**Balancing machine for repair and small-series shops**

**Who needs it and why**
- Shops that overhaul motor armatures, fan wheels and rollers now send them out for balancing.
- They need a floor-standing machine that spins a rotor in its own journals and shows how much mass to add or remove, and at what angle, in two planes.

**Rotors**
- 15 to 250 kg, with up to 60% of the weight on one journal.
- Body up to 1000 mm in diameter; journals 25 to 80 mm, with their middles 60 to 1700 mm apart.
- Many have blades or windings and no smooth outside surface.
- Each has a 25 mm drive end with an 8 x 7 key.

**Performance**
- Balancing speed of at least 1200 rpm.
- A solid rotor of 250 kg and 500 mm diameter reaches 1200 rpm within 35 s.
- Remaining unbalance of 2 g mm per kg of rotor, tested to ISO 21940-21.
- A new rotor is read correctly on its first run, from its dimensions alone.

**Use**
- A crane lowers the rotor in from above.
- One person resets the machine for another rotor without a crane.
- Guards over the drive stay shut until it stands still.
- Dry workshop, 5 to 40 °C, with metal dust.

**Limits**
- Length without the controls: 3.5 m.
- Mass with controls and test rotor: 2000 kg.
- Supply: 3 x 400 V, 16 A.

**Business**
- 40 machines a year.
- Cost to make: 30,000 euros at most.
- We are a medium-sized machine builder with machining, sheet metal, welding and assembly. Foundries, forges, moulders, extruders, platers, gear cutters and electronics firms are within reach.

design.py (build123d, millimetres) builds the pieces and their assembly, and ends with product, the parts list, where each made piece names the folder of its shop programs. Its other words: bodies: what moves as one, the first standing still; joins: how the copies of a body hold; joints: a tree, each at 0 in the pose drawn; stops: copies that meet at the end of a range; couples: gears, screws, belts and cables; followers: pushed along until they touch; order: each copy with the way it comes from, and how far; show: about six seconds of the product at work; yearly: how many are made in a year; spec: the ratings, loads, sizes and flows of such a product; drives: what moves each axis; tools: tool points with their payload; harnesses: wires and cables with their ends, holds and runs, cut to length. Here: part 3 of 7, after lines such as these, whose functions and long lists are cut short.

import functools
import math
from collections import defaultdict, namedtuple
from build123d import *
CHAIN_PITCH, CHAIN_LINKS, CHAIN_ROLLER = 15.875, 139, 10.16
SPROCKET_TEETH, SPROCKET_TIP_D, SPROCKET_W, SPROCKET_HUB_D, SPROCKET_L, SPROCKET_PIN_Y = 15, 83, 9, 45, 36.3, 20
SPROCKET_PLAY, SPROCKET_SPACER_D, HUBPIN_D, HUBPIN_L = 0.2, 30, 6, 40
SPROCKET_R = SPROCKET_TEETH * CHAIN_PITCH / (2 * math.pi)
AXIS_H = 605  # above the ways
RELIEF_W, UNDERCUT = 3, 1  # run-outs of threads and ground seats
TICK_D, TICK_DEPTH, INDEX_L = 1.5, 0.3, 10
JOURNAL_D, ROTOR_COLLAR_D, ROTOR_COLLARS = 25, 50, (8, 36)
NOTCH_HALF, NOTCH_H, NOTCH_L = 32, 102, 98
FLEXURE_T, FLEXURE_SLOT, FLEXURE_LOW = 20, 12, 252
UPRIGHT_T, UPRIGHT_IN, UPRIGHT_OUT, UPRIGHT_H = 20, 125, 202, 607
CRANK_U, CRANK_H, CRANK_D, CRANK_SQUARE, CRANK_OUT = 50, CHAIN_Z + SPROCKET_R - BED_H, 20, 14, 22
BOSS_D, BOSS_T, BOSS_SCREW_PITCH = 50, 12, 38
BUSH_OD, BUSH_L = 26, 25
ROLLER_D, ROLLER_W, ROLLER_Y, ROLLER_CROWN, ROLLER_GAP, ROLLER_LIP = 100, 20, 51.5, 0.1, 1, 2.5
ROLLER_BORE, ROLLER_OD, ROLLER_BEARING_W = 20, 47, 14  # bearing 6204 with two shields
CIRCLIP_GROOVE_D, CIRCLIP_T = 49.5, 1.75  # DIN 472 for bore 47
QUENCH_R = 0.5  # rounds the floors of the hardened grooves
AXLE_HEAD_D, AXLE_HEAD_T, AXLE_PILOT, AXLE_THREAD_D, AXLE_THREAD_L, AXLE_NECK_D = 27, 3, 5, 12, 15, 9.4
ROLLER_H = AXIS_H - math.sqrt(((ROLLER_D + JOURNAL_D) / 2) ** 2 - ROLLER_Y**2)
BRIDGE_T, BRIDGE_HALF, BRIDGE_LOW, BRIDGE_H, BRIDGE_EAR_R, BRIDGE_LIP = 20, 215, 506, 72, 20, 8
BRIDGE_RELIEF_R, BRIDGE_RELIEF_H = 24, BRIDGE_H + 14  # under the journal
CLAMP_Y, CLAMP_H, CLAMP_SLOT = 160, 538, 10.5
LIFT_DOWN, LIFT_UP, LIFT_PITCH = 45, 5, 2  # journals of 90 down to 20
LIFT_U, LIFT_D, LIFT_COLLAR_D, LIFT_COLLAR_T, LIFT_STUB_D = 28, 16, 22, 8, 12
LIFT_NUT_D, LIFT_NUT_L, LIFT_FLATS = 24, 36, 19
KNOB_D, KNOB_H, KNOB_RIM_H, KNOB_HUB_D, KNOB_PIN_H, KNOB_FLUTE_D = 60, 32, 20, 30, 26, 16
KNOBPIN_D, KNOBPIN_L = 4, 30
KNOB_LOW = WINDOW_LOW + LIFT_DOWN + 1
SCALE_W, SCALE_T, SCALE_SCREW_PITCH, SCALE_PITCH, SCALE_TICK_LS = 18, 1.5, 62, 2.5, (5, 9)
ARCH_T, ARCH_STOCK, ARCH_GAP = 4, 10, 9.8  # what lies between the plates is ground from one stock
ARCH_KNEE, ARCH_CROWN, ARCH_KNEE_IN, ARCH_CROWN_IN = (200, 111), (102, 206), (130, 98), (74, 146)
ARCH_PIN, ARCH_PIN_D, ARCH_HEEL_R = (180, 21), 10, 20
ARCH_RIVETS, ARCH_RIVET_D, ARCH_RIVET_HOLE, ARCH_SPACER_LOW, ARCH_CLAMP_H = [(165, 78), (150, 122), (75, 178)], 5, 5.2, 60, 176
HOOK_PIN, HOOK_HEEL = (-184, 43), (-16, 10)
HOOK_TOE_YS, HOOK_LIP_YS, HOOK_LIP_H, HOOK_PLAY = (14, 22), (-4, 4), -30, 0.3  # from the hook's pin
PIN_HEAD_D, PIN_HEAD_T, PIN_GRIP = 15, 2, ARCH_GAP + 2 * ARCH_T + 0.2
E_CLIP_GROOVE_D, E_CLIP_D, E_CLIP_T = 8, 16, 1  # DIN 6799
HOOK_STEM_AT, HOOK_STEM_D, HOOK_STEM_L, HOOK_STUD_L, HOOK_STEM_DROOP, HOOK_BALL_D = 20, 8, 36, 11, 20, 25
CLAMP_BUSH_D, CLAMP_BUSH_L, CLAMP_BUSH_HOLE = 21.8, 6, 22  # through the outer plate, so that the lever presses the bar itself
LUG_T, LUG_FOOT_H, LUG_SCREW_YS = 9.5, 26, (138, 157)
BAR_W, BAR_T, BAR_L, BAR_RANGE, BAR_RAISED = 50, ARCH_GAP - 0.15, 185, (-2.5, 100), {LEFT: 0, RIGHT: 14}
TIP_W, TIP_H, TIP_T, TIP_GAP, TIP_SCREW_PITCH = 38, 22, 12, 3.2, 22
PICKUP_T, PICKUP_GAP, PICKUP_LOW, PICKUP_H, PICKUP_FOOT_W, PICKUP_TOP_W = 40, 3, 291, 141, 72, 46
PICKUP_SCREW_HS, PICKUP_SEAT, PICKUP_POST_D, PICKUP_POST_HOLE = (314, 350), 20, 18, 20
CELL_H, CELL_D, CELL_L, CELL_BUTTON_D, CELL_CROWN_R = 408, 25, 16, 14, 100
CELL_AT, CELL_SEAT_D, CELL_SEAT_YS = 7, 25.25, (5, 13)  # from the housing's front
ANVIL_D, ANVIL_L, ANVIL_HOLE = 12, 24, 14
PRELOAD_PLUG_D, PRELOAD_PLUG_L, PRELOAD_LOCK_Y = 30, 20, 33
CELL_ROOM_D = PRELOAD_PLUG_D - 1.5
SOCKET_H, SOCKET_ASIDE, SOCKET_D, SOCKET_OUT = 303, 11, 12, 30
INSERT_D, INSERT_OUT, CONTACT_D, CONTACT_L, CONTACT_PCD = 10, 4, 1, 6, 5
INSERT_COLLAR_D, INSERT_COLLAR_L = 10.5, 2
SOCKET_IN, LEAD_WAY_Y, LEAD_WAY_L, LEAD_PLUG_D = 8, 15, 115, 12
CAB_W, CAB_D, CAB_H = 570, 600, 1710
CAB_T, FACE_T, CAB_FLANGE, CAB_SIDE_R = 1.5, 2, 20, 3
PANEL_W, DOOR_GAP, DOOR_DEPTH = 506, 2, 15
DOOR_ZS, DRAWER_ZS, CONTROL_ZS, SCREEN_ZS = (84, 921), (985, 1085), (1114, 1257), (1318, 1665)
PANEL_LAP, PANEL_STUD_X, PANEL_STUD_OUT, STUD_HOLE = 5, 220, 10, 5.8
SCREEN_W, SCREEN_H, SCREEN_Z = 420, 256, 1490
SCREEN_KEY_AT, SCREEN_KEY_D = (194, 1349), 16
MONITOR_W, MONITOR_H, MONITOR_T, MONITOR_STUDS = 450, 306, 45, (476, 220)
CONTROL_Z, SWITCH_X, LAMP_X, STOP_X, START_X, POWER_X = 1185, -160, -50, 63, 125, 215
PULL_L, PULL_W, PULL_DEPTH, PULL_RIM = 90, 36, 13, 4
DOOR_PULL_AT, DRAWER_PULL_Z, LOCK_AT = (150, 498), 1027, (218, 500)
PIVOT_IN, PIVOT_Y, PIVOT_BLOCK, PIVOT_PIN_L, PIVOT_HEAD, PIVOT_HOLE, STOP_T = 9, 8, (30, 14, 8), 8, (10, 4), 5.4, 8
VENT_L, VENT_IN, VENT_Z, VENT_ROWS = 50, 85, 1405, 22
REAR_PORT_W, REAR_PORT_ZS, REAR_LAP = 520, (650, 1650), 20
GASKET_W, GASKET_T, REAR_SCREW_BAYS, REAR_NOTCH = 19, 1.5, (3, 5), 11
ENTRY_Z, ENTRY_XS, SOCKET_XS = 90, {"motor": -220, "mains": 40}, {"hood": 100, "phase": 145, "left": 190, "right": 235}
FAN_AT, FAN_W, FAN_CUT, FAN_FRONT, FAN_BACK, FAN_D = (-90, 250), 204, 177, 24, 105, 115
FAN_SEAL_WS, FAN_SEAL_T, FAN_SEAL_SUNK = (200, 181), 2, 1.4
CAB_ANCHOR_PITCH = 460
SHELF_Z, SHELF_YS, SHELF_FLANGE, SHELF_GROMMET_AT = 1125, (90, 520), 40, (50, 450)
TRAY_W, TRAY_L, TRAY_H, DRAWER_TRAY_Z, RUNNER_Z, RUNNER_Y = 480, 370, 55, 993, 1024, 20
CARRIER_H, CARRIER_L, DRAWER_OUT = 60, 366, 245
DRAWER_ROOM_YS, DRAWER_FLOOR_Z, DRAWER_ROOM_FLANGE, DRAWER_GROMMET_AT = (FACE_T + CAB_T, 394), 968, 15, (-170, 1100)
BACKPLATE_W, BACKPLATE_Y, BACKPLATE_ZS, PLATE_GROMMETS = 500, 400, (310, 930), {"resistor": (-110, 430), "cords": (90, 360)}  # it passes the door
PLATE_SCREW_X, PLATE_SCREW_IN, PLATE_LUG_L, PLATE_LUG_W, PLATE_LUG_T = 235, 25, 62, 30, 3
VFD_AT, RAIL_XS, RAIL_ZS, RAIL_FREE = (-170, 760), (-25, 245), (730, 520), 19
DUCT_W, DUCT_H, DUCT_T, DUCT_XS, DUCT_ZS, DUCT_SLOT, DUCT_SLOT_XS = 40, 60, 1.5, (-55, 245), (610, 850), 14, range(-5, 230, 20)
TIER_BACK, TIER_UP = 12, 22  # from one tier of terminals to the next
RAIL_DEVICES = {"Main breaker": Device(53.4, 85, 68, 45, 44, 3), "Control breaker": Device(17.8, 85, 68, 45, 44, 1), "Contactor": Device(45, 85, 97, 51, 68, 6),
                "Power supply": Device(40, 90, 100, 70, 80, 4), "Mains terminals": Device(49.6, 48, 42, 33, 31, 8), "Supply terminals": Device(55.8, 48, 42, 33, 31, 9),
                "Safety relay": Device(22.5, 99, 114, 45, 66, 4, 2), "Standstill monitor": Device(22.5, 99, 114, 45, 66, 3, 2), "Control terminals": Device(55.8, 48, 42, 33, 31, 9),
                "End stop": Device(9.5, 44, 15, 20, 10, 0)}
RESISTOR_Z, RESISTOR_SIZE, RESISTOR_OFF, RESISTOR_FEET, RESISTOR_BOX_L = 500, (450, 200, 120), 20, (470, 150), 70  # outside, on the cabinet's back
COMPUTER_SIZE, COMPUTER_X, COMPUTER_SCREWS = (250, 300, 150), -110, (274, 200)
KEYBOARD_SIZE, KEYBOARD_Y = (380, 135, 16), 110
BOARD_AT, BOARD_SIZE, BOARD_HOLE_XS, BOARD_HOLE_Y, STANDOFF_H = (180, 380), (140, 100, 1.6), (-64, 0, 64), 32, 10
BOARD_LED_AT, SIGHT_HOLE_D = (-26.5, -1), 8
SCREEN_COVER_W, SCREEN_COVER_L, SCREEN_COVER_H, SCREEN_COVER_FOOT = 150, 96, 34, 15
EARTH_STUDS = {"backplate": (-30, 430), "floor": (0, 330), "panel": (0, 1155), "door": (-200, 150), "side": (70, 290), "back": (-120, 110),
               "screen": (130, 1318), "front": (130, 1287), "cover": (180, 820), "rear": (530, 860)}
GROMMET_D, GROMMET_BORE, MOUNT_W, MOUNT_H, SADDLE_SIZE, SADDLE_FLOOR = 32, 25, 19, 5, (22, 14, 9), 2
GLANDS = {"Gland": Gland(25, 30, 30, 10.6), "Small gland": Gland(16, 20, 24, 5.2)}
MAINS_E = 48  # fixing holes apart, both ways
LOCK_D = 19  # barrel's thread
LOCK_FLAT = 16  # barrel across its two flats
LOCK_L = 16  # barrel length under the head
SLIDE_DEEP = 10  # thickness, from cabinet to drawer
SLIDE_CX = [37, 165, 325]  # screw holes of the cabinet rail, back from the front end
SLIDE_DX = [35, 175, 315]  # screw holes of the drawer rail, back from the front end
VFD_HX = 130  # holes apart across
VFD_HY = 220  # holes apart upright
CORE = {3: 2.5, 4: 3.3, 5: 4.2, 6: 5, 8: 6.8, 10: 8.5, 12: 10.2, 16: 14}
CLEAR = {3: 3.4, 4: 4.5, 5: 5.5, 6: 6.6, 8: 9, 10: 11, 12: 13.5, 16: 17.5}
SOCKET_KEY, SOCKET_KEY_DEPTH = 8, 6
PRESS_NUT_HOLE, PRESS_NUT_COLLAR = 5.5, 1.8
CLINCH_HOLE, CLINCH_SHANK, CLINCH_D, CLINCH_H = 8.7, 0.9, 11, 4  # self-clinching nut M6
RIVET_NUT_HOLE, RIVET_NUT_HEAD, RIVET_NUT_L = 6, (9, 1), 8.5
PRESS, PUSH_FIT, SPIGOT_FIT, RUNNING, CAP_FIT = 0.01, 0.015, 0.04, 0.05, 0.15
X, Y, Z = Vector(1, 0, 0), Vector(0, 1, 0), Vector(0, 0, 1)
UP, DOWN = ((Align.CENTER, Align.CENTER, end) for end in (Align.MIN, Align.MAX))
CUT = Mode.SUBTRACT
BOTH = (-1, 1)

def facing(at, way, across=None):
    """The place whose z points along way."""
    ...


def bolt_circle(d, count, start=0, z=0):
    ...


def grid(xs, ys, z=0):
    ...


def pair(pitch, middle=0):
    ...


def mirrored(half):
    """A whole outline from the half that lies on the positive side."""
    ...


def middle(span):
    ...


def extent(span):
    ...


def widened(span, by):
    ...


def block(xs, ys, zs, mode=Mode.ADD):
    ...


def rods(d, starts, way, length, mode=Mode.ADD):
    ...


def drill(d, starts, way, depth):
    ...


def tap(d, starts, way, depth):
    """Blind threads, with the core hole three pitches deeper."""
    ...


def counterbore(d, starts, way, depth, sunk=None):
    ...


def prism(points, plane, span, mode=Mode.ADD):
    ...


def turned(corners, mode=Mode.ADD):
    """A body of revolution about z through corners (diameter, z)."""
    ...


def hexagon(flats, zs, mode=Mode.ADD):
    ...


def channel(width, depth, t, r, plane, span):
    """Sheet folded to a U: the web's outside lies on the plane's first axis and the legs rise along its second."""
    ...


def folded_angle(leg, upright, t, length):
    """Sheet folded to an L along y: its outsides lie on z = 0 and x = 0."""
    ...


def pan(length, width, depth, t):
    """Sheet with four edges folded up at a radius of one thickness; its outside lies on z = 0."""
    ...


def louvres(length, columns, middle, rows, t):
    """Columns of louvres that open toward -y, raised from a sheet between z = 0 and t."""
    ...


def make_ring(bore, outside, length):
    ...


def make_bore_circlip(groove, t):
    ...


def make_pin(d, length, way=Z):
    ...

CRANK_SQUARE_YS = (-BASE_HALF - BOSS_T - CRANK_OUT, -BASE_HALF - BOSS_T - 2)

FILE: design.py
def make_travel_shaft():
    d, tip, end = CRANK_D - RUNNING, CRANK_SQUARE_YS[0], NOTCH_HALF + BUSH_L + 2
    with BuildPart() as shaft:
        turned([(0, tip), (d - 2, tip), (d, tip + 1), (d, end - 1), (d - 2, end), (0, end)])
        with Locations((0, 0, tip)), PolarLocations(CRANK_SQUARE, 4):  # a square for a ratchet spanner
            Box(CRANK_SQUARE, d, extent(CRANK_SQUARE_YS), align=UP, mode=CUT)
        drill(HUBPIN_D, [(-d, 0, SPROCKET_PIN_Y)], X, 2 * d)
    return shaft.part


def make_sprocket_spacer():
    return make_ring(CRANK_D + 0.5, SPROCKET_SPACER_D, NOTCH_HALF - SPROCKET_W / 2 - SPROCKET_PLAY)


def make_shaft_boss():
    with BuildPart() as boss:
        turned([(CRANK_D, 0.5 - BUSH_L), (CRANK_D + 1, -BUSH_L), (BUSH_OD - 1, -BUSH_L), (BUSH_OD - PUSH_FIT, 1 - BUSH_L), (BUSH_OD - PUSH_FIT, -2), (BUSH_OD - 1, -2), (BUSH_OD - 1, 0), (BOSS_D, 0),
                (BOSS_D, BOSS_T - 1), (BOSS_D - 2, BOSS_T), (CRANK_D + 1, BOSS_T), (CRANK_D, BOSS_T - 0.5)])
        counterbore(4, grid(pair(BOSS_SCREW_PITCH), [0], BOSS_T), -Z, BOSS_T)
    return boss.part


def make_sprocket():
    seat = CHAIN_ROLLER / 2 + 0.15
    roll = seat / SPROCKET_R + math.sqrt((SPROCKET_TIP_D / 2 / SPROCKET_R) ** 2 - 1) + 0.03
    flank = lambda t, s: (SPROCKET_R * math.cos(t) + (SPROCKET_R * t - seat) * math.sin(t), s * (SPROCKET_R * math.sin(t) - (SPROCKET_R * t - seat) * math.cos(t)))
    with BuildSketch() as gap:
        with BuildLine():
            ThreePointArc(flank(0, -1), (SPROCKET_R - seat, 0), flank(0, 1))
            for s in BOTH:
                ThreePointArc(flank(0, s), flank(0.75 * roll, s), flank(roll, s))
            Polyline(flank(roll, -1), (SPROCKET_TIP_D / 2 + 2, 0), flank(roll, 1))
        make_face()
    with BuildPart() as sprocket:
        with BuildSketch():
            Circle(SPROCKET_TIP_D / 2)
            with PolarLocations(0, SPROCKET_TEETH):
                add(gap.sketch, mode=CUT)
        extrude(amount=SPROCKET_W / 2, both=True)
        side = [(0, SPROCKET_W / 2), (2 * SPROCKET_R - CHAIN_ROLLER, SPROCKET_W / 2), (SPROCKET_TIP_D + 1, SPROCKET_W / 2 - 1.5)]  # the teeth are thinner toward their tips
        turned([*((d, -z) for d, z in side), *side[::-1]], Mode.INTERSECT)
        rods(SPROCKET_HUB_D, [(0, 0, -SPROCKET_W / 2)], Z, SPROCKET_L)
        Hole(CRANK_D / 2)
        drill(HUBPIN_D, [(-SPROCKET_HUB_D, 0, SPROCKET_PIN_Y)], X, 2 * SPROCKET_HUB_D)
    return sprocket.part


def make_roller_bridge():
    axles = grid([0], pair(2 * ROLLER_Y), ROLLER_H - BRIDGE_LOW)
    with BuildPart() as bridge:
        with BuildSketch(Plane.YZ) as profile:
            Rectangle(2 * BRIDGE_HALF, BRIDGE_H, align=(Align.CENTER, Align.MIN))
            with Locations(*[p[1:] for p in axles]):
                Circle(BRIDGE_EAR_R)
            with Locations((0, BRIDGE_RELIEF_H)):
                Circle(BRIDGE_RELIEF_R, mode=CUT)
            fillet([v for v in profile.vertices() if abs(v.Y - BRIDGE_H) < 0.01 and 25 < abs(v.X) < 100], 8)
        extrude(amount=BRIDGE_T)
        for s in BOTH:  # lips that run on the uprights' edges
            block((-BRIDGE_LIP, 0), (s * (UPRIGHT_OUT + 0.1), s * BRIDGE_HALF), (0, BRIDGE_H))
            tap(3, [(BRIDGE_T / 2, s * BRIDGE_HALF, z) for z in pair(SCALE_SCREW_PITCH, BRIDGE_H / 2)], -s * Y, 6)
        drill(ROLLER_BORE, axles, X, AXLE_PILOT + 1)
        drill(AXLE_THREAD_D, axles, X, BRIDGE_T)
        drill(CLAMP_SLOT, grid([0], pair(2 * CLAMP_Y), CLAMP_H - BRIDGE_LOW), X, BRIDGE_T)
    return bridge.part


SCALE_TICKS = [(k * SCALE_PITCH - (LIFT_UP + LIFT_DOWN) / 2, SCALE_TICK_LS[k % 5 == 0]) for k in range(round((LIFT_UP + LIFT_DOWN) / SCALE_PITCH) + 1)]


def make_height_scale():
    with BuildPart() as strip:
        Box(SCALE_W, BRIDGE_H, SCALE_T, align=UP)
        drill(CLEAR[3], grid([0], pair(SCALE_SCREW_PITCH)), Z, SCALE_T)
        for length in SCALE_TICK_LS:
            with Locations(*[((length - SCALE_W) / 2, y, SCALE_T) for y, long in SCALE_TICKS if long == length]):
                Box(length, 0.4, 2 * TICK_DEPTH, mode=CUT)
    return strip.part


BEARING_AT = ROLLER_GAP + ROLLER_LIP  # from the bridge's face
ROLLER_SEAT_D = ROLLER_OD - 2 * PRESS  # housing seat 6204, N7
ROLLER_GROOVES = {name: (d + 2 * QUENCH_R, (at, at + CIRCLIP_T + 0.1))
                  for name, d, at in (("grinding run-out", ROLLER_OD + 0.5, ROLLER_LIP), ("circlip groove", CIRCLIP_GROOVE_D, ROLLER_LIP + ROLLER_BEARING_W))}


def make_roller():
    r = ROLLER_D / 2
    with BuildPart() as roller:
        with BuildSketch(Plane.XZ):
            with BuildLine():
                sides = Polyline((r - ROLLER_CROWN, 1), (r - 1, 0), (0, 0), (0, ROLLER_W), (r - 1, ROLLER_W), (r - ROLLER_CROWN, ROLLER_W - 1))
                ThreePointArc(sides @ 0, (r, ROLLER_W / 2), sides @ 1)
            make_face()
        revolve(axis=Axis.Z)
        Hole(ROLLER_OD / 2 - 3)
        drill(ROLLER_SEAT_D, [(0, 0, ROLLER_LIP)], Z, ROLLER_W)
        for floor, (low, high) in ROLLER_GROOVES.values():
            turned([(0, low), (floor, low, QUENCH_R), (floor, high, QUENCH_R), (0, high)], CUT)
    return roller.part


def make_roller_circlip():
    return make_bore_circlip(CIRCLIP_GROOVE_D, CIRCLIP_T)


def key_socket(z):
    """A hexagon for a key of 8, broached down from z into a deeper pilot hole."""
    drill(SOCKET_KEY + 0.2, [(0, 0, z)], -Z, SOCKET_KEY_DEPTH + 2)
    hexagon(SOCKET_KEY, (z - SOCKET_KEY_DEPTH, z), CUT)


def make_roller_axle():
    head, tip, seat = BEARING_AT + ROLLER_BEARING_W, -AXLE_PILOT - AXLE_THREAD_L, ROLLER_BORE - PRESS
    with BuildPart() as axle:
        turned([(0, tip), (AXLE_THREAD_D - 2, tip), (AXLE_THREAD_D, tip + 1), (AXLE_THREAD_D, -AXLE_PILOT - RELIEF_W), (AXLE_NECK_D, -AXLE_PILOT - RELIEF_W), (AXLE_NECK_D, -AXLE_PILOT),
                (ROLLER_BORE - 1, -AXLE_PILOT), (seat, 1 - AXLE_PILOT),
                (seat, head - 2), (ROLLER_BORE - 0.6, head - 2), (ROLLER_BORE - 0.6, head), (AXLE_HEAD_D, head), (AXLE_HEAD_D, head + AXLE_HEAD_T - 0.5), (AXLE_HEAD_D - 1, head + AXLE_HEAD_T),
                (0, head + AXLE_HEAD_T)])  # shaft seat 6204
        key_socket(head + AXLE_HEAD_T)
    return axle.part


def make_roller_spacer():
    return make_ring(ROLLER_BORE + 0.2, AXLE_HEAD_D, BEARING_AT)


def make_lift_screw():
    top, stub = BRIDGE_LOW - KNOB_LOW, LIFT_STUB_D - SPIGOT_FIT
    with BuildPart() as screw:
        turned([(0, 4), (stub - 2, 4), (stub, 5), (stub, KNOB_H), (LIFT_D - 2, KNOB_H), (LIFT_D, KNOB_H + 1), (LIFT_D, top - LIFT_COLLAR_T - 4), (13, top - LIFT_COLLAR_T - 4),
                (13, top - LIFT_COLLAR_T), (LIFT_COLLAR_D, top - LIFT_COLLAR_T), (LIFT_COLLAR_D, top - 3), (10, top), (0, top)])
        drill(KNOBPIN_D, [(0, -LIFT_D, KNOB_PIN_H)], Y, 2 * LIFT_D)
        for s in BOTH:  # the knob sets the empty bridge; a spanner on these flats trims it under a heavy rotor
            block(pair(LIFT_COLLAR_D), (s * LIFT_FLATS / 2, s * LIFT_COLLAR_D), (top - LIFT_COLLAR_T, top), CUT)
    return screw.part


def make_lift_nut():
    """Pressed down onto a shoulder in the crossbar"""
    d = LIFT_NUT_D + 6 * PRESS
    with BuildPart() as nut:
        turned([(LIFT_D, 0), (d - 1, 0), (d, 2), (d, LIFT_NUT_L - 0.3), (d - 0.6, LIFT_NUT_L), (LIFT_D, LIFT_NUT_L)])
    return nut.part


KNOB_FLUTES = bolt_circle(KNOB_D + KNOB_FLUTE_D / 2, 7)


def make_lift_knob():
    with BuildPart() as knob:
        turned([(LIFT_STUB_D, 0), (KNOB_D, 0, 4), (KNOB_D, KNOB_RIM_H, 4), (KNOB_HUB_D, KNOB_RIM_H + 3), (KNOB_HUB_D, KNOB_H - 1), (KNOB_HUB_D - 2, KNOB_H),
                (LIFT_STUB_D + 1, KNOB_H), (LIFT_STUB_D, KNOB_H - 0.5)])
        drill(KNOB_FLUTE_D, KNOB_FLUTES, Z, KNOB_H)
        drill(KNOBPIN_D, [(0, -KNOB_D, KNOB_PIN_H)], Y, 2 * KNOB_D)
    return knob.part


# Hold-down arch: drawn flat, with its origin in the middle, level with the uprights' tops


def arch_side():
    rear = [(ARCH_KNEE[0], ARCH_PIN[1] - ARCH_HEEL_R, ARCH_HEEL_R), (ARCH_KNEE_IN[0], ARCH_PIN[1] - ARCH_HEEL_R)]
    front = [(-ARCH_KNEE_IN[0], 0), (-ARCH_KNEE[0], 0)]
    prism([*rear, *mirrored([ARCH_KNEE_IN, ARCH_CROWN_IN]), *front, *mirrored([ARCH_KNEE, ARCH_CROWN])[::-1]], Plane.XY, pair(ARCH_T))
    for d, places in ((ARCH_PIN_D, [ARCH_PIN, HOOK_PIN]), (ARCH_RIVET_HOLE, mirrored(ARCH_RIVETS))):
        drill(d, [(*p, -ARCH_T / 2) for p in places], Z, ARCH_T)


def make_arch_plate():
    with BuildPart() as plate:
        arch_side()
        block(pair(CLAMP_SLOT), pair(CLAMP_SLOT, ARCH_CLAMP_H), pair(ARCH_T), CUT)
    return plate.part


def make_arch_bush_plate():
    with BuildPart() as plate:
        arch_side()
        drill(CLAMP_BUSH_HOLE, [(0, ARCH_CLAMP_H, -ARCH_T / 2)], Z, ARCH_T)
    return plate.part


def make_clamp_bush():
    return make_ring(CLAMP_SLOT, CLAMP_BUSH_D, CLAMP_BUSH_L)


def make_arch_spacer():
    guide = BAR_W / 2 + 0.2
    with BuildPart() as spacer:
        prism([(guide, ARCH_CROWN[1]), ARCH_CROWN, ARCH_KNEE, (ARCH_KNEE[0], ARCH_SPACER_LOW), (ARCH_KNEE_IN[0], ARCH_SPACER_LOW), ARCH_KNEE_IN, ARCH_CROWN_IN,
               (guide, ARCH_CROWN_IN[1])], Plane.XY, pair(ARCH_GAP))
        with Locations(*ARCH_RIVETS):
            Hole(ARCH_RIVET_HOLE / 2)
    return spacer.part


def make_arch_pin():
    d, groove = ARCH_PIN_D - RUNNING, PIN_GRIP + E_CLIP_T + 0.05
    with BuildPart() as pin:
        turned([(0, -PIN_HEAD_T), (PIN_HEAD_D - 1, -PIN_HEAD_T), (PIN_HEAD_D, 0.5 - PIN_HEAD_T), (PIN_HEAD_D, 0), (d - 0.6, 0), (d - 0.6, 1), (d, 1), (d, PIN_GRIP), (E_CLIP_GROOVE_D, PIN_GRIP),
                (E_CLIP_GROOVE_D, groove), (d, groove), (d, groove + 2), (d - 1, groove + 2.5), (0, groove + 2.5)])
    return pin.part


def make_hinge_lug():
    y, h = ARCH_PIN
    with BuildPart() as lug:
        prism([(ARCH_KNEE_IN[0], 0), (y + 14, 0), (y + 14, h + 14, 13), (y - 14, h + 14, 4), (y - 14, LUG_FOOT_H, 4), (ARCH_KNEE_IN[0], LUG_FOOT_H)], Plane.XY, pair(LUG_T))
        with Locations(ARCH_PIN):
            Hole(ARCH_PIN_D / 2)
        drill(CLEAR[5], grid(LUG_SCREW_YS, [0]), Y, LUG_FOOT_H)
    return lug.part


def make_catch_lug():
    nose, under = HOOK_PIN[0] + HOOK_LIP_YS[0] + HOOK_PLAY, HOOK_PIN[1] + HOOK_LIP_H + HOOK_PLAY
    with BuildPart() as lug:
        prism([(-ARCH_KNEE_IN[0], 0), (-ARCH_KNEE_IN[0], LUG_FOOT_H), (nose + 10.5, LUG_FOOT_H), (nose, under + 2), (nose, under),
               (nose + 12, under, 3), (nose + 12, 0)], Plane.XY, pair(LUG_T))
        drill(CLEAR[5], grid([-at for at in LUG_SCREW_YS], [0]), Y, LUG_FOOT_H)
    return lug.part


HOOK_STEM_WAY = -X.rotate(Axis.Z, HOOK_STEM_DROOP)


def make_latch_hook():
    """Toe and heel stop it on the arch's spacer, shut and open; its lip lies under its pin, so that a pull doesn't open it."""
    (throat, tip), low, toe = HOOK_LIP_YS, HOOK_LIP_H, [(y, ARCH_SPACER_LOW - HOOK_PIN[1]) for y in HOOK_TOE_YS]
    pad = [tuple(HOOK_STEM_WAY * HOOK_STEM_AT + HOOK_STEM_WAY.cross(Z) * s * 7)[:2] for s in BOTH]
    with BuildPart() as hook:
        prism([HOOK_HEEL, *toe, (HOOK_TOE_YS[1], 8, 5), (11, -6, 5), (throat, -14, 4), (throat, low), (tip, low), (tip, low - 3), (throat + 1, low - 11), (throat - 12, low - 11, 5), *pad], Plane.XY, pair(LUG_T))
        Hole(ARCH_PIN_D / 2)
    return hook.part


def make_hook_stem():
    """Its weight and the ball's swing the hook shut."""
    shoulder, tip = HOOK_STEM_L, HOOK_STEM_L + HOOK_STUD_L
    with BuildPart() as stem:
        turned([(0, 0), (HOOK_STEM_D, 0), (HOOK_STEM_D, shoulder), (4.6, shoulder), (4.6, shoulder + 2), (6, shoulder + 2), (6, tip - 0.5), (5, tip), (0, tip)])  # M6
    return stem.part


BAR_LOW = AXIS_H + JOURNAL_D / 2 + TIP_GAP + TIP_H - UPRIGHT_H


def make_hold_down_bar():
    low, high = BAR_RANGE
    with BuildPart() as bar:
        prism([(*p, 4) for p in mirrored([(BAR_W / 2, 0), (BAR_W / 2, BAR_L)])], Plane.XY, pair(BAR_T))
        block(pair(CLAMP_SLOT), (ARCH_CLAMP_H - BAR_LOW - high - 5, ARCH_CLAMP_H - BAR_LOW - low + 5), pair(BAR_T), CUT)
        tap(4, grid(pair(TIP_SCREW_PITCH), [0]), Y, 10)
    return bar.part


TIP_SECTION = mirrored([(TIP_W / 2 - 2, -TIP_H), (TIP_W / 2, 2 - TIP_H), (TIP_W / 2, 0)])


def make_hold_down_tip():
    with BuildPart() as tip:
        prism(TIP_SECTION, Plane.XY, pair(TIP_T))
        counterbore(4, grid(pair(TIP_SCREW_PITCH), [-TIP_H]), Y, TIP_H, TIP_H - 12)
    return tip.part


# Force pickup: an anvil in the crossbar bears on a piezo cell, which is seated solidly on a plug in a housing on the rigid core.
# The plug, at 12 N m, preloads the cell with 2 kN against the flexures, and is locked by a set screw

PICKUP_POST_L = PICKUP_GAP + FLEXURE_T + FLEXURE_SLOT
ANVIL_SEAT_D = ANVIL_D + 3 * PRESS
PRELOAD_THREAD_Y = CELL_AT + CELL_L - 3

def make_pickup_housing():
    rear = lambda h, x=0: (x, PICKUP_FOOT_W, h - PICKUP_LOW)
    with BuildPart() as housing:
        prism([(0, 0), (PICKUP_FOOT_W, 0), (PICKUP_FOOT_W, 2 * (SOCKET_H - PICKUP_LOW)), (PICKUP_TOP_W, PICKUP_H, 5), (0, PICKUP_H)], Plane.YZ, pair(PICKUP_T))
        counterbore(8, [rear(h) for h in PICKUP_SCREW_HS], -Y, PICKUP_FOOT_W, PICKUP_FOOT_W - PICKUP_SEAT)
        for d, floor in ((ANVIL_HOLE, 0), (CELL_SEAT_D, CELL_SEAT_YS[0]), (CELL_ROOM_D, CELL_SEAT_YS[1]), (PRELOAD_PLUG_D, PRELOAD_THREAD_Y), (PRELOAD_PLUG_D + 2, PICKUP_TOP_W)):
            drill(d, [rear(CELL_H)], -Y, PICKUP_FOOT_W - floor)
        drill(6, [(0, PRELOAD_LOCK_Y, PICKUP_H)], -Z, PICKUP_LOW + PICKUP_H - CELL_H)
        drill(SOCKET_D, [rear(SOCKET_H, SOCKET_ASIDE)], -Y, 12)
        drill(SOCKET_D - 1, [rear(SOCKET_H, SOCKET_ASIDE)], -Y, PICKUP_FOOT_W - LEAD_WAY_Y + 4)
        drill(CORE[LEAD_PLUG_D], [(SOCKET_ASIDE, LEAD_WAY_Y, 0)], Z, LEAD_WAY_L)  # the leads' way
        drill(LEAD_PLUG_D, [(SOCKET_ASIDE, LEAD_WAY_Y, 0)], Z, SOCKET_H - PICKUP_LOW)
    return housing.part


def make_pickup_post():
    return make_ring(8.5, PICKUP_POST_D, PICKUP_POST_L)


def make_pickup_anvil():
    return make_pin(ANVIL_SEAT_D, ANVIL_L)


def make_force_cell():
    r = CELL_BUTTON_D / 2
    with BuildPart() as cell:
        with BuildSketch(Plane.XZ):
            with BuildLine():
                case = Polyline((r, CELL_CROWN_R - math.sqrt(CELL_CROWN_R**2 - r**2)), (r, 1), (CELL_D / 2, 1), (CELL_D / 2, CELL_L), (0, CELL_L), (0, 0))
                TangentArc(case @ 1, case @ 0, tangent=X)
            make_face()
        revolve(axis=Axis.Z)
    return cell.part


def make_preload_plug():
    with BuildPart() as plug:
        turned([(0, 0), (PRELOAD_PLUG_D - 2, 0), (PRELOAD_PLUG_D, 1), (PRELOAD_PLUG_D, PRELOAD_PLUG_L - 1), (PRELOAD_PLUG_D - 2, PRELOAD_PLUG_L), (0, PRELOAD_PLUG_L)])  # M30 x 1.5
        key_socket(PRELOAD_PLUG_L)
    return plug.part


def socket_contacts(z):
    return [*bolt_circle(CONTACT_PCD, 4, 45, z), (0, 0, z)]


def make_signal_socket():
    with BuildPart() as socket:  # M12 x 1, IEC 61076-2-101
        rods(SOCKET_D, [(0, 0, -SOCKET_IN)], Z, SOCKET_IN + 11)
        hexagon(14, (0, 2))
        Hole(INSERT_D / 2)
        drill(INSERT_COLLAR_D, [(0, 0, 0)], Z, INSERT_COLLAR_L)
    return socket.part


def make_socket_insert():
    with BuildPart() as insert:
        rods(INSERT_D, [(0, 0, -SOCKET_IN)], Z, SOCKET_IN + INSERT_OUT)
        rods(INSERT_COLLAR_D, [(0, 0, 0)], Z, INSERT_COLLAR_L)
        rods(CONTACT_D, socket_contacts(INSERT_OUT), Z, CONTACT_L)
    return insert.part


def make_signal_plug():
    with BuildPart() as plug:
        turned([(0, INSERT_OUT), (INSERT_D - 0.2, INSERT_OUT), (INSERT_D - 0.2, 11), (SOCKET_D, 11), (SOCKET_D, 5), (15, 5), (15, 13), (11, 14), (11, SOCKET_OUT - 6), (8, SOCKET_OUT), (0, SOCKET_OUT)])
        drill(CONTACT_D, socket_contacts(INSERT_OUT), Z, CONTACT_L + 1)
    return plug.part


# Cabinet: its front and two panels are drawn as seen from the front, with z toward the operator

CAB_INSIDE = CAB_W - 2 * CAB_T
CAB_SIDE_L = CAB_D - 2 * FACE_T
CAB_SIDE_FLAT = CAB_SIDE_L - 2 * (CAB_SIDE_R + CAB_T)
OPENING_W = PANEL_W + 2 * DOOR_GAP
PIVOT_X = PIVOT_IN - PANEL_W / 2
CARRIER_X = TRAY_W / 2 + SLIDE_DEEP
CARRIER_NUTS = grid(pair(extent(SLIDE_CX[::2])), [0])
MONITOR_POSTS = grid(pair(MONITOR_STUDS[0]), pair(MONITOR_STUDS[1], SCREEN_Z))
REAR_SEAM = (pair(REAR_PORT_W + REAR_LAP), widened(REAR_PORT_ZS, REAR_LAP / 2))
REAR_SCREW_XS, REAR_SCREW_ZS = ([span[0] + k * extent(span) / bays for k in range(bays + 1)] for span, bays in zip(REAR_SEAM, REAR_SCREW_BAYS))
REAR_SCREWS = grid(REAR_SEAM[0], REAR_SCREW_ZS) + grid(REAR_SCREW_XS[1:-1], REAR_SEAM[1])
VFD_SCREWS = grid(pair(VFD_HX, VFD_AT[0]), pair(VFD_HY, VFD_AT[1]))
RAIL_SCREWS = grid(widened(RAIL_XS, -10), RAIL_ZS)
DUCT_SCREWS = grid((DUCT_XS[0], DUCT_XS[1] - 50), DUCT_ZS)
PLATE_NUTS = VFD_SCREWS + RAIL_SCREWS + DUCT_SCREWS
PLATE_SCREWS = grid(pair(2 * PLATE_SCREW_X), widened(BACKPLATE_ZS, -PLATE_SCREW_IN))
RESISTOR_SCREWS, RESISTOR_ENTRY = grid(pair(RESISTOR_FEET[0]), pair(RESISTOR_FEET[1], RESISTOR_Z)), ((RESISTOR_SIZE[0] - RESISTOR_BOX_L) / 2, RESISTOR_Z, 0)
COMPUTER_FEET = grid(pair(COMPUTER_SCREWS[0]), pair(COMPUTER_SCREWS[1]))
BOARD_HOLES = grid(BOARD_HOLE_XS, pair(2 * BOARD_HOLE_Y))
SCREEN_COVER_SCREWS = grid(pair(SCREEN_COVER_W + SCREEN_COVER_FOOT + 2), pair(SCREEN_COVER_L - 30))
PORT_MOUTHS = {"C13": (24.5, 16.5, 17), "HDMI": (14, 4.6, 9), "USB-A": (12.5, 5.1, 12), "pluggable 3.81 2": (8.4, 7.3, 6), "D-sub 9": (18, 10, 6)}
COMPUTER_PORTS = {"mains": ("C13", (40, COMPUTER_SIZE[1] / 2, 110), Y), "board": ("USB-A", (105, COMPUTER_SIZE[1] / 2, 70), Y), "keyboard": ("USB-A", (-60, COMPUTER_SIZE[1] / 2, 70), Y),
                  "inverter": ("D-sub 9", (-100, COMPUTER_SIZE[1] / 2, 70), Y),
                  "picture": ("HDMI", (0, -COMPUTER_SIZE[1] / 2, 125), -Y), "button": ("pluggable 3.81 2", (100, -COMPUTER_SIZE[1] / 2, 120), -Y)}
MONITOR_PORTS = {"mains": ("C13", (78, -MONITOR_H / 2, -32), -Y), "picture": ("HDMI", (COMPUTER_X, -MONITOR_H / 2, -32), -Y)}


def panel_studs(zs):
    return grid(pair(2 * PANEL_STUD_X), widened(zs, PANEL_STUD_OUT))


def sockets(ports):
    for kind, at, out in ports.values():
        with Locations(facing(at, -out)):
            Box(*PORT_MOUTHS[kind], align=UP, mode=CUT)
            if kind == "C13":  # the pins of an inlet C14, IEC 60320
                with Locations((0, 2, 2), *grid(pair(14), [-2], 2)):
                    Box(2, 4, PORT_MOUTHS[kind][2], align=UP)


def make_cabinet_front():
    with BuildPart() as front:
        block(pair(CAB_W), (0, CAB_H), (-FACE_T, 0))
        for zs in (DOOR_ZS, DRAWER_ZS):
            block(pair(OPENING_W), widened(zs, DOOR_GAP), (-FACE_T, 0), CUT)
        for zs in (CONTROL_ZS, SCREEN_ZS):
            block(pair(PANEL_W), zs, (-FACE_T, 0), CUT)
    return front.part


def make_cabinet_back():
    with BuildPart() as back:
        block(pair(CAB_W), (0, CAB_H), (0, FACE_T))
        block(pair(REAR_PORT_W), REAR_PORT_ZS, (0, FACE_T), CUT)
        for d, holes in ((RIVET_NUT_HOLE, REAR_SCREWS), (CLINCH_HOLE, RESISTOR_SCREWS), (GROMMET_D, [RESISTOR_ENTRY])):
            drill(d, holes, Z, FACE_T)
        block(pair(FAN_CUT, -FAN_AT[0]), pair(FAN_CUT, FAN_AT[1]), (0, FACE_T), CUT)
        for d, xs in ((GLANDS["Gland"].d, ENTRY_XS), (SOCKET_D, SOCKET_XS)):
            drill(d + 0.5, [(-x, ENTRY_Z, 0) for x in xs.values()], Z, FACE_T)
    return back.part


def make_cabinet_side():
    with BuildPart() as side:
        channel(CAB_SIDE_L, CAB_FLANGE, CAB_T, CAB_SIDE_R, Plane((0, 0, CAB_T), x_dir=X, z_dir=Y), widened((0, CAB_H), -CAB_FLANGE - 1))
        with Locations(*grid([0], REAR_SCREW_ZS, REAR_SCREW_XS[-1] - CAB_INSIDE / 2)):
            Box(CAB_D, REAR_NOTCH, REAR_NOTCH, mode=CUT)  # clear of the back's rivet nuts
        block(pair(CAB_SIDE_FLAT), (0, CAB_H), (0, CAB_T))
        louvres(VENT_L, pair(CAB_D - 2 * VENT_IN), VENT_Z, VENT_ROWS, CAB_T)
    return side.part


def make_cabinet_roof():
    with BuildPart() as roof:
        pan(CAB_INSIDE, CAB_SIDE_L, CAB_FLANGE, CAB_T)
    return roof.part


def make_cabinet_floor():
    with BuildPart() as floor:
        pan(CAB_INSIDE, CAB_SIDE_L, CAB_FLANGE, FACE_T)
        drill(CLEAR[10], grid(pair(CAB_ANCHOR_PITCH), pair(CAB_ANCHOR_PITCH)), Z, FACE_T)
    return floor.part


def make_cabinet_shelf():
    about = lambda at, points: [(at[0] + x, middle(SHELF_YS) - at[1] - y, 0) for x, y, _ in points]
    with BuildPart() as shelf:
        pan(CAB_INSIDE, extent(SHELF_YS), SHELF_FLANGE, FACE_T)
        drill(PRESS_NUT_HOLE, about((COMPUTER_X, middle(SHELF_YS)), COMPUTER_FEET) + about(BOARD_AT, SCREEN_COVER_SCREWS), Z, FACE_T)
        drill(CLEAR[3], about(BOARD_AT, BOARD_HOLES), Z, FACE_T)
        drill(GROMMET_D, about(SHELF_GROMMET_AT, [(0, 0, 0)]), Z, FACE_T)
    return shelf.part


def make_rear_cover():
    with BuildPart() as cover:
        block(pair(REAR_PORT_W + 2 * REAR_LAP), widened(REAR_PORT_ZS, REAR_LAP), (0, CAB_T))
        drill(CLEAR[4], REAR_SCREWS, Z, CAB_T)
    return cover.part


def make_rear_gasket():
    with BuildPart() as gasket:
        for by, mode in ((GASKET_W / 2, Mode.ADD), (-GASKET_W / 2, CUT)):
            block(*(widened(span, by) for span in REAR_SEAM), (0, GASKET_T), mode)
        drill(RIVET_NUT_HEAD[0], REAR_SCREWS, Z, GASKET_T)
    return gasket.part


def front_panel(zs):
    block(pair(PANEL_W + 2 * PANEL_LAP), widened(zs, PANEL_STUD_OUT + 7), (-FACE_T, 0))
    drill(STUD_HOLE, panel_studs(zs), -Z, FACE_T)


def make_screen_panel():
    with BuildPart() as panel:
        front_panel(SCREEN_ZS)
        block(pair(SCREEN_W), pair(SCREEN_H, SCREEN_Z), (-FACE_T, 0), CUT)
        drill(SCREEN_KEY_D + 1, [(*SCREEN_KEY_AT, 0)], -Z, FACE_T)
    return panel.part


def make_control_panel():
    with BuildPart() as panel:
        front_panel(CONTROL_ZS)
        drill(22.3, grid((LAMP_X, STOP_X, START_X), [CONTROL_Z]), -Z, FACE_T)  # 22 hole, IEC 60947-5-1
        for x in (STOP_X, START_X):
            block(pair(3.2, x), (CONTROL_Z, CONTROL_Z + 13), (-FACE_T, 0), CUT)  # key notch
        drill(16.2, [(POWER_X, CONTROL_Z, 0)], -Z, FACE_T)
        drill(12, [(SWITCH_X, CONTROL_Z, 0)], -Z, FACE_T)
        drill(CLEAR[4], grid(pair(MAINS_E, SWITCH_X), pair(MAINS_E, CONTROL_Z)), -Z, FACE_T)
    return panel.part


def make_cabinet_door():
    z = middle(DOOR_ZS)
    with BuildPart() as door:  # folded toward +z, which looks into the cabinet; y points down
        pan(PANEL_W, extent(DOOR_ZS), DOOR_DEPTH, CAB_T)
        block(pair(PULL_W - 2 * PULL_RIM, DOOR_PULL_AT[0]), pair(PULL_L - 2 * PULL_RIM, z - DOOR_PULL_AT[1]), (0, CAB_T), CUT)
        with BuildSketch():
            with Locations((LOCK_AT[0], z - LOCK_AT[1])):
                Circle(LOCK_D / 2 + 0.1)
                Rectangle(2 * LOCK_D, LOCK_FLAT + 0.2, mode=Mode.INTERSECT)
        extrude(amount=CAB_T, mode=CUT)
        drill(PIVOT_HOLE, [(PIVOT_X, -z, PIVOT_Y)], Y, 2 * z)
    return door.part


def make_pivot_block():
    length, depth, high = PIVOT_BLOCK
    with BuildPart() as piece:
        block(pair(length), (FACE_T - PIVOT_Y, FACE_T - PIVOT_Y + depth), pair(high))
        Hole(3)
    return piece.part


def make_pivot_screw():
    thread, tip = PIVOT_BLOCK[2], -PIVOT_BLOCK[2] - PIVOT_PIN_L
    with BuildPart() as screw:
        turned([(0, tip), (4, tip), (5, tip + 1), (5, -thread), (6, 0.5 - thread), (6, -2), (4.6, -2), (4.6, 0), (0, 0)])
        hexagon(PIVOT_HEAD[0], (0, PIVOT_HEAD[1]))
    return screw.part


def make_lock_keeper():
    with BuildPart() as keeper:
        Box(STOP_T, LOCK_L + 0.2 - FACE_T, 40, align=(Align.MIN, Align.MIN, Align.CENTER))
    return keeper.part


def make_door_stop():
    with BuildPart() as stop:
        prism([(0, 0), (STOP_T, 0), (STOP_T, DOOR_DEPTH + 6, 4), (-12, DOOR_DEPTH + 6, 2), (-12, DOOR_DEPTH - FACE_T), (0, DOOR_DEPTH - FACE_T)], Plane.XY, pair(STOP_T))
    return stop.part


def make_flush_pull():
    length, width = PULL_L - 2 * PULL_RIM, PULL_W - 2 * PULL_RIM
    with BuildPart() as pull:
        with BuildSketch():
            RectangleRounded(PULL_L, PULL_W, 3)
        extrude(amount=2)
        block(pair(length), pair(width), (-PULL_DEPTH, 0))
        prism(mirrored([(width / 2, -CAB_T - 4), (width / 2 + 0.6, -CAB_T)]), Plane.YZ, pair(30))  # barbs
        block(pair(length - 3), pair(width - 3), (1.5 - PULL_DEPTH, 2), CUT)
    return pull.part


def make_drawer_front():
    with BuildPart() as front:
        pan(PANEL_W, extent(DRAWER_ZS), DOOR_DEPTH, CAB_T)
        block(pair(PULL_L - 2 * PULL_RIM), pair(PULL_W - 2 * PULL_RIM, middle(DRAWER_ZS) - DRAWER_PULL_Z), (0, CAB_T), CUT)
    return front.part


def make_drawer_tray():
    with BuildPart() as tray:
        channel(TRAY_W, TRAY_H, FACE_T, FACE_T, Plane.XZ, (0, 2 * FACE_T - TRAY_L))
        prism([(TRAY_L / 2, 0), (TRAY_L, 0, 2 * FACE_T), (TRAY_L, TRAY_H), (TRAY_L - FACE_T, TRAY_H), (TRAY_L - FACE_T, FACE_T, FACE_T), (TRAY_L / 2, FACE_T)], Plane.YZ, pair(TRAY_W - 4 * FACE_T))
        drill(PRESS_NUT_HOLE, grid([-TRAY_W], [RUNNER_Y - CAB_T + y for y in SLIDE_DX[::2]], RUNNER_Z - DRAWER_TRAY_Z), X, 2 * TRAY_W)
    return tray.part


def make_runner_carrier():
    with BuildPart() as carrier:
        channel(CARRIER_H, CAB_INSIDE / 2 - CARRIER_X, FACE_T, FACE_T, Plane.YZ, pair(CARRIER_L))
        drill(PRESS_NUT_HOLE, CARRIER_NUTS, Z, FACE_T)
    return carrier.part


def make_drawer_housing():
    """Floor and rear wall: with shelf and lintel, it shuts the drawer off from all that is live"""
    t, length, high = FACE_T, extent(DRAWER_ROOM_YS), SHELF_Z - FACE_T - DRAWER_FLOOR_Z
    with BuildPart() as housing:
        pan(CAB_INSIDE, length, DRAWER_ROOM_FLANGE, t)
        block(pair(CAB_INSIDE - 4 * t), (length / 2 - t, length / 2), (DRAWER_ROOM_FLANGE, high))
        drill(GROMMET_D, [(DRAWER_GROMMET_AT[0], length / 2, DRAWER_GROMMET_AT[1] - DRAWER_FLOOR_Z)], -Y, t)
    return housing.part


def make_drawer_lintel():
    """It closes the gap before the shelf, under the control panel's terminals"""
    with BuildPart() as lintel:
        folded_angle(SHELF_YS[0] - DRAWER_ROOM_YS[0], CAB_FLANGE, FACE_T, CAB_INSIDE - 4 * FACE_T)
    return lintel.part


def make_backplate():
    z, high, t = middle(BACKPLATE_ZS), extent(BACKPLATE_ZS), FACE_T
    with BuildPart() as plate:
        channel(high, CAB_FLANGE, t, t, Plane.YZ, pair(BACKPLATE_W - 4 * t))
        channel(BACKPLATE_W, CAB_FLANGE, t, t, Plane.XZ, pair(high - 4 * PLATE_SCREW_IN))  # between the lugs
        for d, holes in ((PRESS_NUT_HOLE, PLATE_NUTS), (CLEAR[6], PLATE_SCREWS), (GROMMET_D, PLATE_GROMMETS.values()), (5, [EARTH_STUDS["backplate"]])):
            drill(d, [(x, z - h, 0) for x, h, *_ in holes], Z, t)
    return plate.part


def make_backplate_lug():
    with BuildPart() as lug:
        folded_angle(PLATE_LUG_L, PLATE_LUG_W, PLATE_LUG_T, PLATE_LUG_W)
        drill(CLINCH_HOLE, [(CAB_INSIDE / 2 - PLATE_SCREW_X, 0, 0)], Z, PLATE_LUG_T)
    return lug.part


def make_monitor():
    with BuildPart() as monitor:
        block(pair(MONITOR_W), pair(MONITOR_H), (-MONITOR_T, 0))
        block(pair(MONITOR_STUDS[0] + 16), pair(MONITOR_STUDS[1] + 30), (-2, 0))
        block(pair(SCREEN_W + 7), pair(SCREEN_H + 7), (-2.5, 0), CUT)
        drill(STUD_HOLE, grid(*map(pair, MONITOR_STUDS)), -Z, 2)
        rods(SCREEN_KEY_D, [(SCREEN_KEY_AT[0], SCREEN_KEY_AT[1] - SCREEN_Z, 0)], Z, FACE_T + 3)
        sockets(MONITOR_PORTS)
    return monitor.part


def make_monitor_screen():
    with BuildPart() as screen:
        block(pair(SCREEN_W + 4), pair(SCREEN_H + 4), (-2.5, -0.5))
    return screen.part


def make_computer():
    with BuildPart() as computer:
        Box(*COMPUTER_SIZE, align=UP)
        Box(COMPUTER_SCREWS[0] + 16, COMPUTER_SCREWS[1] + 30, 2, align=UP)
        drill(CLEAR[4], COMPUTER_FEET, Z, 2)
        sockets(COMPUTER_PORTS)
        with Locations(*grid(pair(COMPUTER_SIZE[0]), [0], 0.6 * COMPUTER_SIZE[2])), GridLocations(0, 12, 1, 18):
            Box(4, 5, COMPUTER_SIZE[2] / 2, mode=CUT)  # vents
    return computer.part


def make_keyboard():
    with BuildPart() as keyboard:
        Box(*KEYBOARD_SIZE, align=UP)
        with Locations((0, 0, KEYBOARD_SIZE[2])), GridLocations(19, 19, 19, 6):
            Box(15, 15, 6, align=UP)
    return keyboard.part


def make_din_rail():
    with BuildPart() as rail:  # DIN rail 35 x 7.5
        prism(mirrored([(13.5, 0), (13.5, 6.5), (17.5, 6.5), (17.5, 7.5), (12.5, 7.5), (12.5, 1)]), Plane.YZ, RAIL_XS)
        drill(CLEAR[4], grid(widened(RAIL_XS, -10), [0]), Z, 1)
    return rail.part


def poles(name, side):
    """The mouths of a rail device's terminals on its upper or lower side: from the left, and tier by tier."""
    device = RAIL_DEVICES[name]
    xs = [((k + 0.5) / device.poles - 0.5) * device.width for k in range(device.poles)]
    return [mouth for tier in range(device.tiers) for mouth in grid(xs, [side * (device.height / 2 - tier * TIER_BACK)], (tier + 1) * (device.shoulder / 2 + 8))]


def make_rail_device(name):
    width, height, depth, nose, shoulder, count, tiers = RAIL_DEVICES[name]
    with BuildPart() as case:
        for tier in range(tiers):
            Box(width, height - 2 * tier * TIER_BACK, shoulder + 5.5 + tier * TIER_UP, align=UP)
        Box(width, nose, depth + 5.5, align=UP)
        block(pair(width), pair(32), (0, 5.5), CUT)
        block(pair(width), pair(35.2), (4.3, 5.5), CUT)
        if count:
            mouths, mouth = poles(name, 1) + poles(name, -1), min(0.75 * width / count, 8)
            with Locations(*mouths):
                Box(mouth, 20, 8, mode=CUT)
            drill(0.8 * mouth, [(x, y - math.copysign(4.5, y), z) for x, y, z in mouths], Z, depth)  # to the terminals' screws
        else:
            Hole(2)
        if name.endswith(("breaker", "terminals")) and count > 1:
            with Locations((0, 0, depth + 5.5)), GridLocations(width / count, 0, count - 1, 1):
                Box(0.4, height, 2 * (depth - shoulder + 1), mode=CUT)  # seams between the poles
        if name.endswith("breaker"):
            prism([(-6, depth), (8, depth), (12, depth + 13, 2), (6, depth + 15, 2)], Plane.YZ, pair(width - 4))  # toggle
    return case.part


def duct_plan(inset):
    """Two ducts along the rails, mitred to an upright one."""
    a, (left, right), (low, high) = DUCT_W / 2 - inset, DUCT_XS, DUCT_ZS
    return [(right, low - a), (left - a, low - a), (left - a, high + a), (right, high + a), (right, high - a), (left + a, high - a), (left + a, low + a), (right, low + a)]


def make_wiring_duct():
    with BuildPart() as duct:
        prism(duct_plan(0), Plane.XY, (0, DUCT_H))
        prism(duct_plan(-0.6), Plane.XY, (DUCT_H - 2, DUCT_H))  # the bead that the lid snaps over
        prism(duct_plan(DUCT_T), Plane.XY, (2, DUCT_H), CUT)
        with Locations(*grid(DUCT_SLOT_XS, DUCT_ZS, 10)):
            Box(DUCT_SLOT, 2 * DUCT_W, DUCT_H, align=UP, mode=CUT)
        block((DUCT_XS[0] - DUCT_W, DUCT_XS[0]), pair(DUCT_SLOT, DUCT_ZS[0]), (10, DUCT_H), CUT)
        block(DUCT_SLOT_XS[1:4:2], (DUCT_ZS[1], DUCT_ZS[1] + DUCT_W), (10, DUCT_H), CUT)  # two fingers are broken out for the control panel's wires
        drill(CLEAR[4], DUCT_SCREWS, Z, 2)
    return duct.part


def make_duct_lid():
    with BuildPart() as lid:
        prism(duct_plan(-2), Plane.XY, (DUCT_H - 4, DUCT_H + DUCT_T))
        prism(duct_plan(0), Plane.XY, (DUCT_H - 4, DUCT_H), CUT)
        prism(duct_plan(-0.6), Plane.XY, (DUCT_H - 2, DUCT_H), CUT)
    return lid.part


def fan_blades(hub, duct, z):
    with Locations((0, 0, z)), PolarLocations(0.4 * hub, 7), Locations(Rot(45, 0, 0)):
        Box(0.47 * duct - 0.4 * hub, 0.26 * duct, 1.2, align=(Align.MIN, Align.CENTER, Align.CENTER))


def make_fan_gasket():
    with BuildPart() as gasket:
        with BuildSketch(Plane.XY.offset(FAN_SEAL_SUNK - FAN_SEAL_T)):
            for width, mode in zip(FAN_SEAL_WS, (Mode.ADD, CUT)):
                Rectangle(width, width, mode=mode)
        extrude(amount=FAN_SEAL_T)
    return gasket.part


def make_filter_fan():
    groove = make_fan_gasket()
    with BuildPart() as fan:
        Box(FAN_W, FAN_W, FAN_FRONT, align=UP)
        chamfer(fan.edges().group_by(Axis.Z)[-1], 10)
        add(groove, mode=CUT)
        block(pair(FAN_CUT), pair(FAN_CUT), (-18, 0))
        block(pair(FAN_D + 8), pair(FAN_D + 8), (-FAN_BACK, 0))
        prism(mirrored([(FAN_CUT / 2, -FACE_T - 5), (FAN_CUT / 2 + 0.7, -FACE_T)]), Plane.YZ, pair(100))  # barbs
        block(pair(FAN_CUT - 4), pair(FAN_CUT - 4), (-16, FAN_FRONT - 4), CUT)
        turned([(0.4 * FAN_D, 2 - FAN_BACK), (FAN_D, 2 - FAN_BACK), (FAN_D, 0), (0.4 * FAN_D, 0)], CUT)
        with Locations((0, 0, FAN_FRONT)), GridLocations(0, 12, 1, 12):
            Box(FAN_CUT - 27, 7, 10, mode=CUT)
        drill(0.28 * FAN_D, bolt_circle(0.7 * FAN_D, 7, z=-FAN_BACK), Z, 2)
        fan_blades(0.4 * FAN_D, FAN_D, 25 - FAN_BACK)
    return fan.part


def make_measuring_board():
    with BuildPart() as board:
        with BuildSketch():
            RectangleRounded(*BOARD_SIZE[:2], 3)
        extrude(amount=BOARD_SIZE[2])
        drill(3.2, BOARD_HOLES, Z, BOARD_SIZE[2])
    return board.part


def make_screening_cover():
    a, foot, high, t = SCREEN_COVER_W / 2, SCREEN_COVER_W / 2 + SCREEN_COVER_FOOT, SCREEN_COVER_H, CAB_T
    with BuildPart() as cover:
        prism(mirrored([(a, high, 2 * t), (a, t, t), (foot, t), (foot, 0), (a - t, 0, 2 * t), (a - t, high - t, t)]), Plane.XZ, pair(SCREEN_COVER_L))
        drill(CLEAR[4], SCREEN_COVER_SCREWS, Z, t)
        drill(SIGHT_HOLE_D, [(*BOARD_LED_AT, high)], -Z, t)
    return cover.part


def make_grommet():
    rim = GROMMET_D + 6
    with BuildPart() as grommet:
        turned([(GROMMET_BORE, 3, 1), (rim, 3, 2), (rim, 0), (GROMMET_D, 0), (GROMMET_D, -FACE_T), (GROMMET_D + 1.4, -FACE_T), (GROMMET_D - 2, -FACE_T - 3), (GROMMET_BORE, -FACE_T - 3, 1)])
    return grommet.part


def make_tie_mount():
    with BuildPart() as mount:
        Box(MOUNT_W, MOUNT_W, 2, align=UP)
        Box(9, 6, MOUNT_H, align=UP)
        block(pair(5.2), pair(6), (2, MOUNT_H - 1.2), CUT)
    return mount.part


def make_tie_saddle():
    _, width, high = SADDLE_SIZE
    with BuildPart() as saddle:
        Box(*SADDLE_SIZE, align=UP)
        block(pair(5.2), pair(width), (high - 3.5, high - 1.5), CUT)
        counterbore(5, [(0, 0, high)], -Z, high, high - SADDLE_FLOOR)
    return saddle.part


def make_brake_resistor():
    """Its cage stands off the cabinet on an end plate and a terminal box, which covers the leads' grommet."""
    length, high, depth = RESISTOR_SIZE
    zs, front = pair(high, RESISTOR_Z), RESISTOR_OFF + depth
    with BuildPart() as resistor:
        block(pair(length), zs, (RESISTOR_OFF, front))
        for s, end in zip(BOTH, (2, RESISTOR_BOX_L)):
            block((s * (length / 2 - end), s * length / 2), zs, (0, RESISTOR_OFF))
            block(pair(20, s * RESISTOR_FEET[0] / 2), zs, (0, 2))
        drill(CLEAR[6], RESISTOR_SCREWS, Z, 2)
        drill(GROMMET_D + 10, [RESISTOR_ENTRY], Z, RESISTOR_OFF / 2)
        with Locations(*grid([-RESISTOR_BOX_L / 2], zs, front - depth / 2)), GridLocations(15, 0, 24, 1):
            Box(8, 6, depth - 30, mode=CUT)  # vents
        with Locations((-RESISTOR_BOX_L / 2, RESISTOR_Z, front)), GridLocations(15, 0, 24, 1):
            Box(8, high - 30, 6, mode=CUT)
    return resistor.part
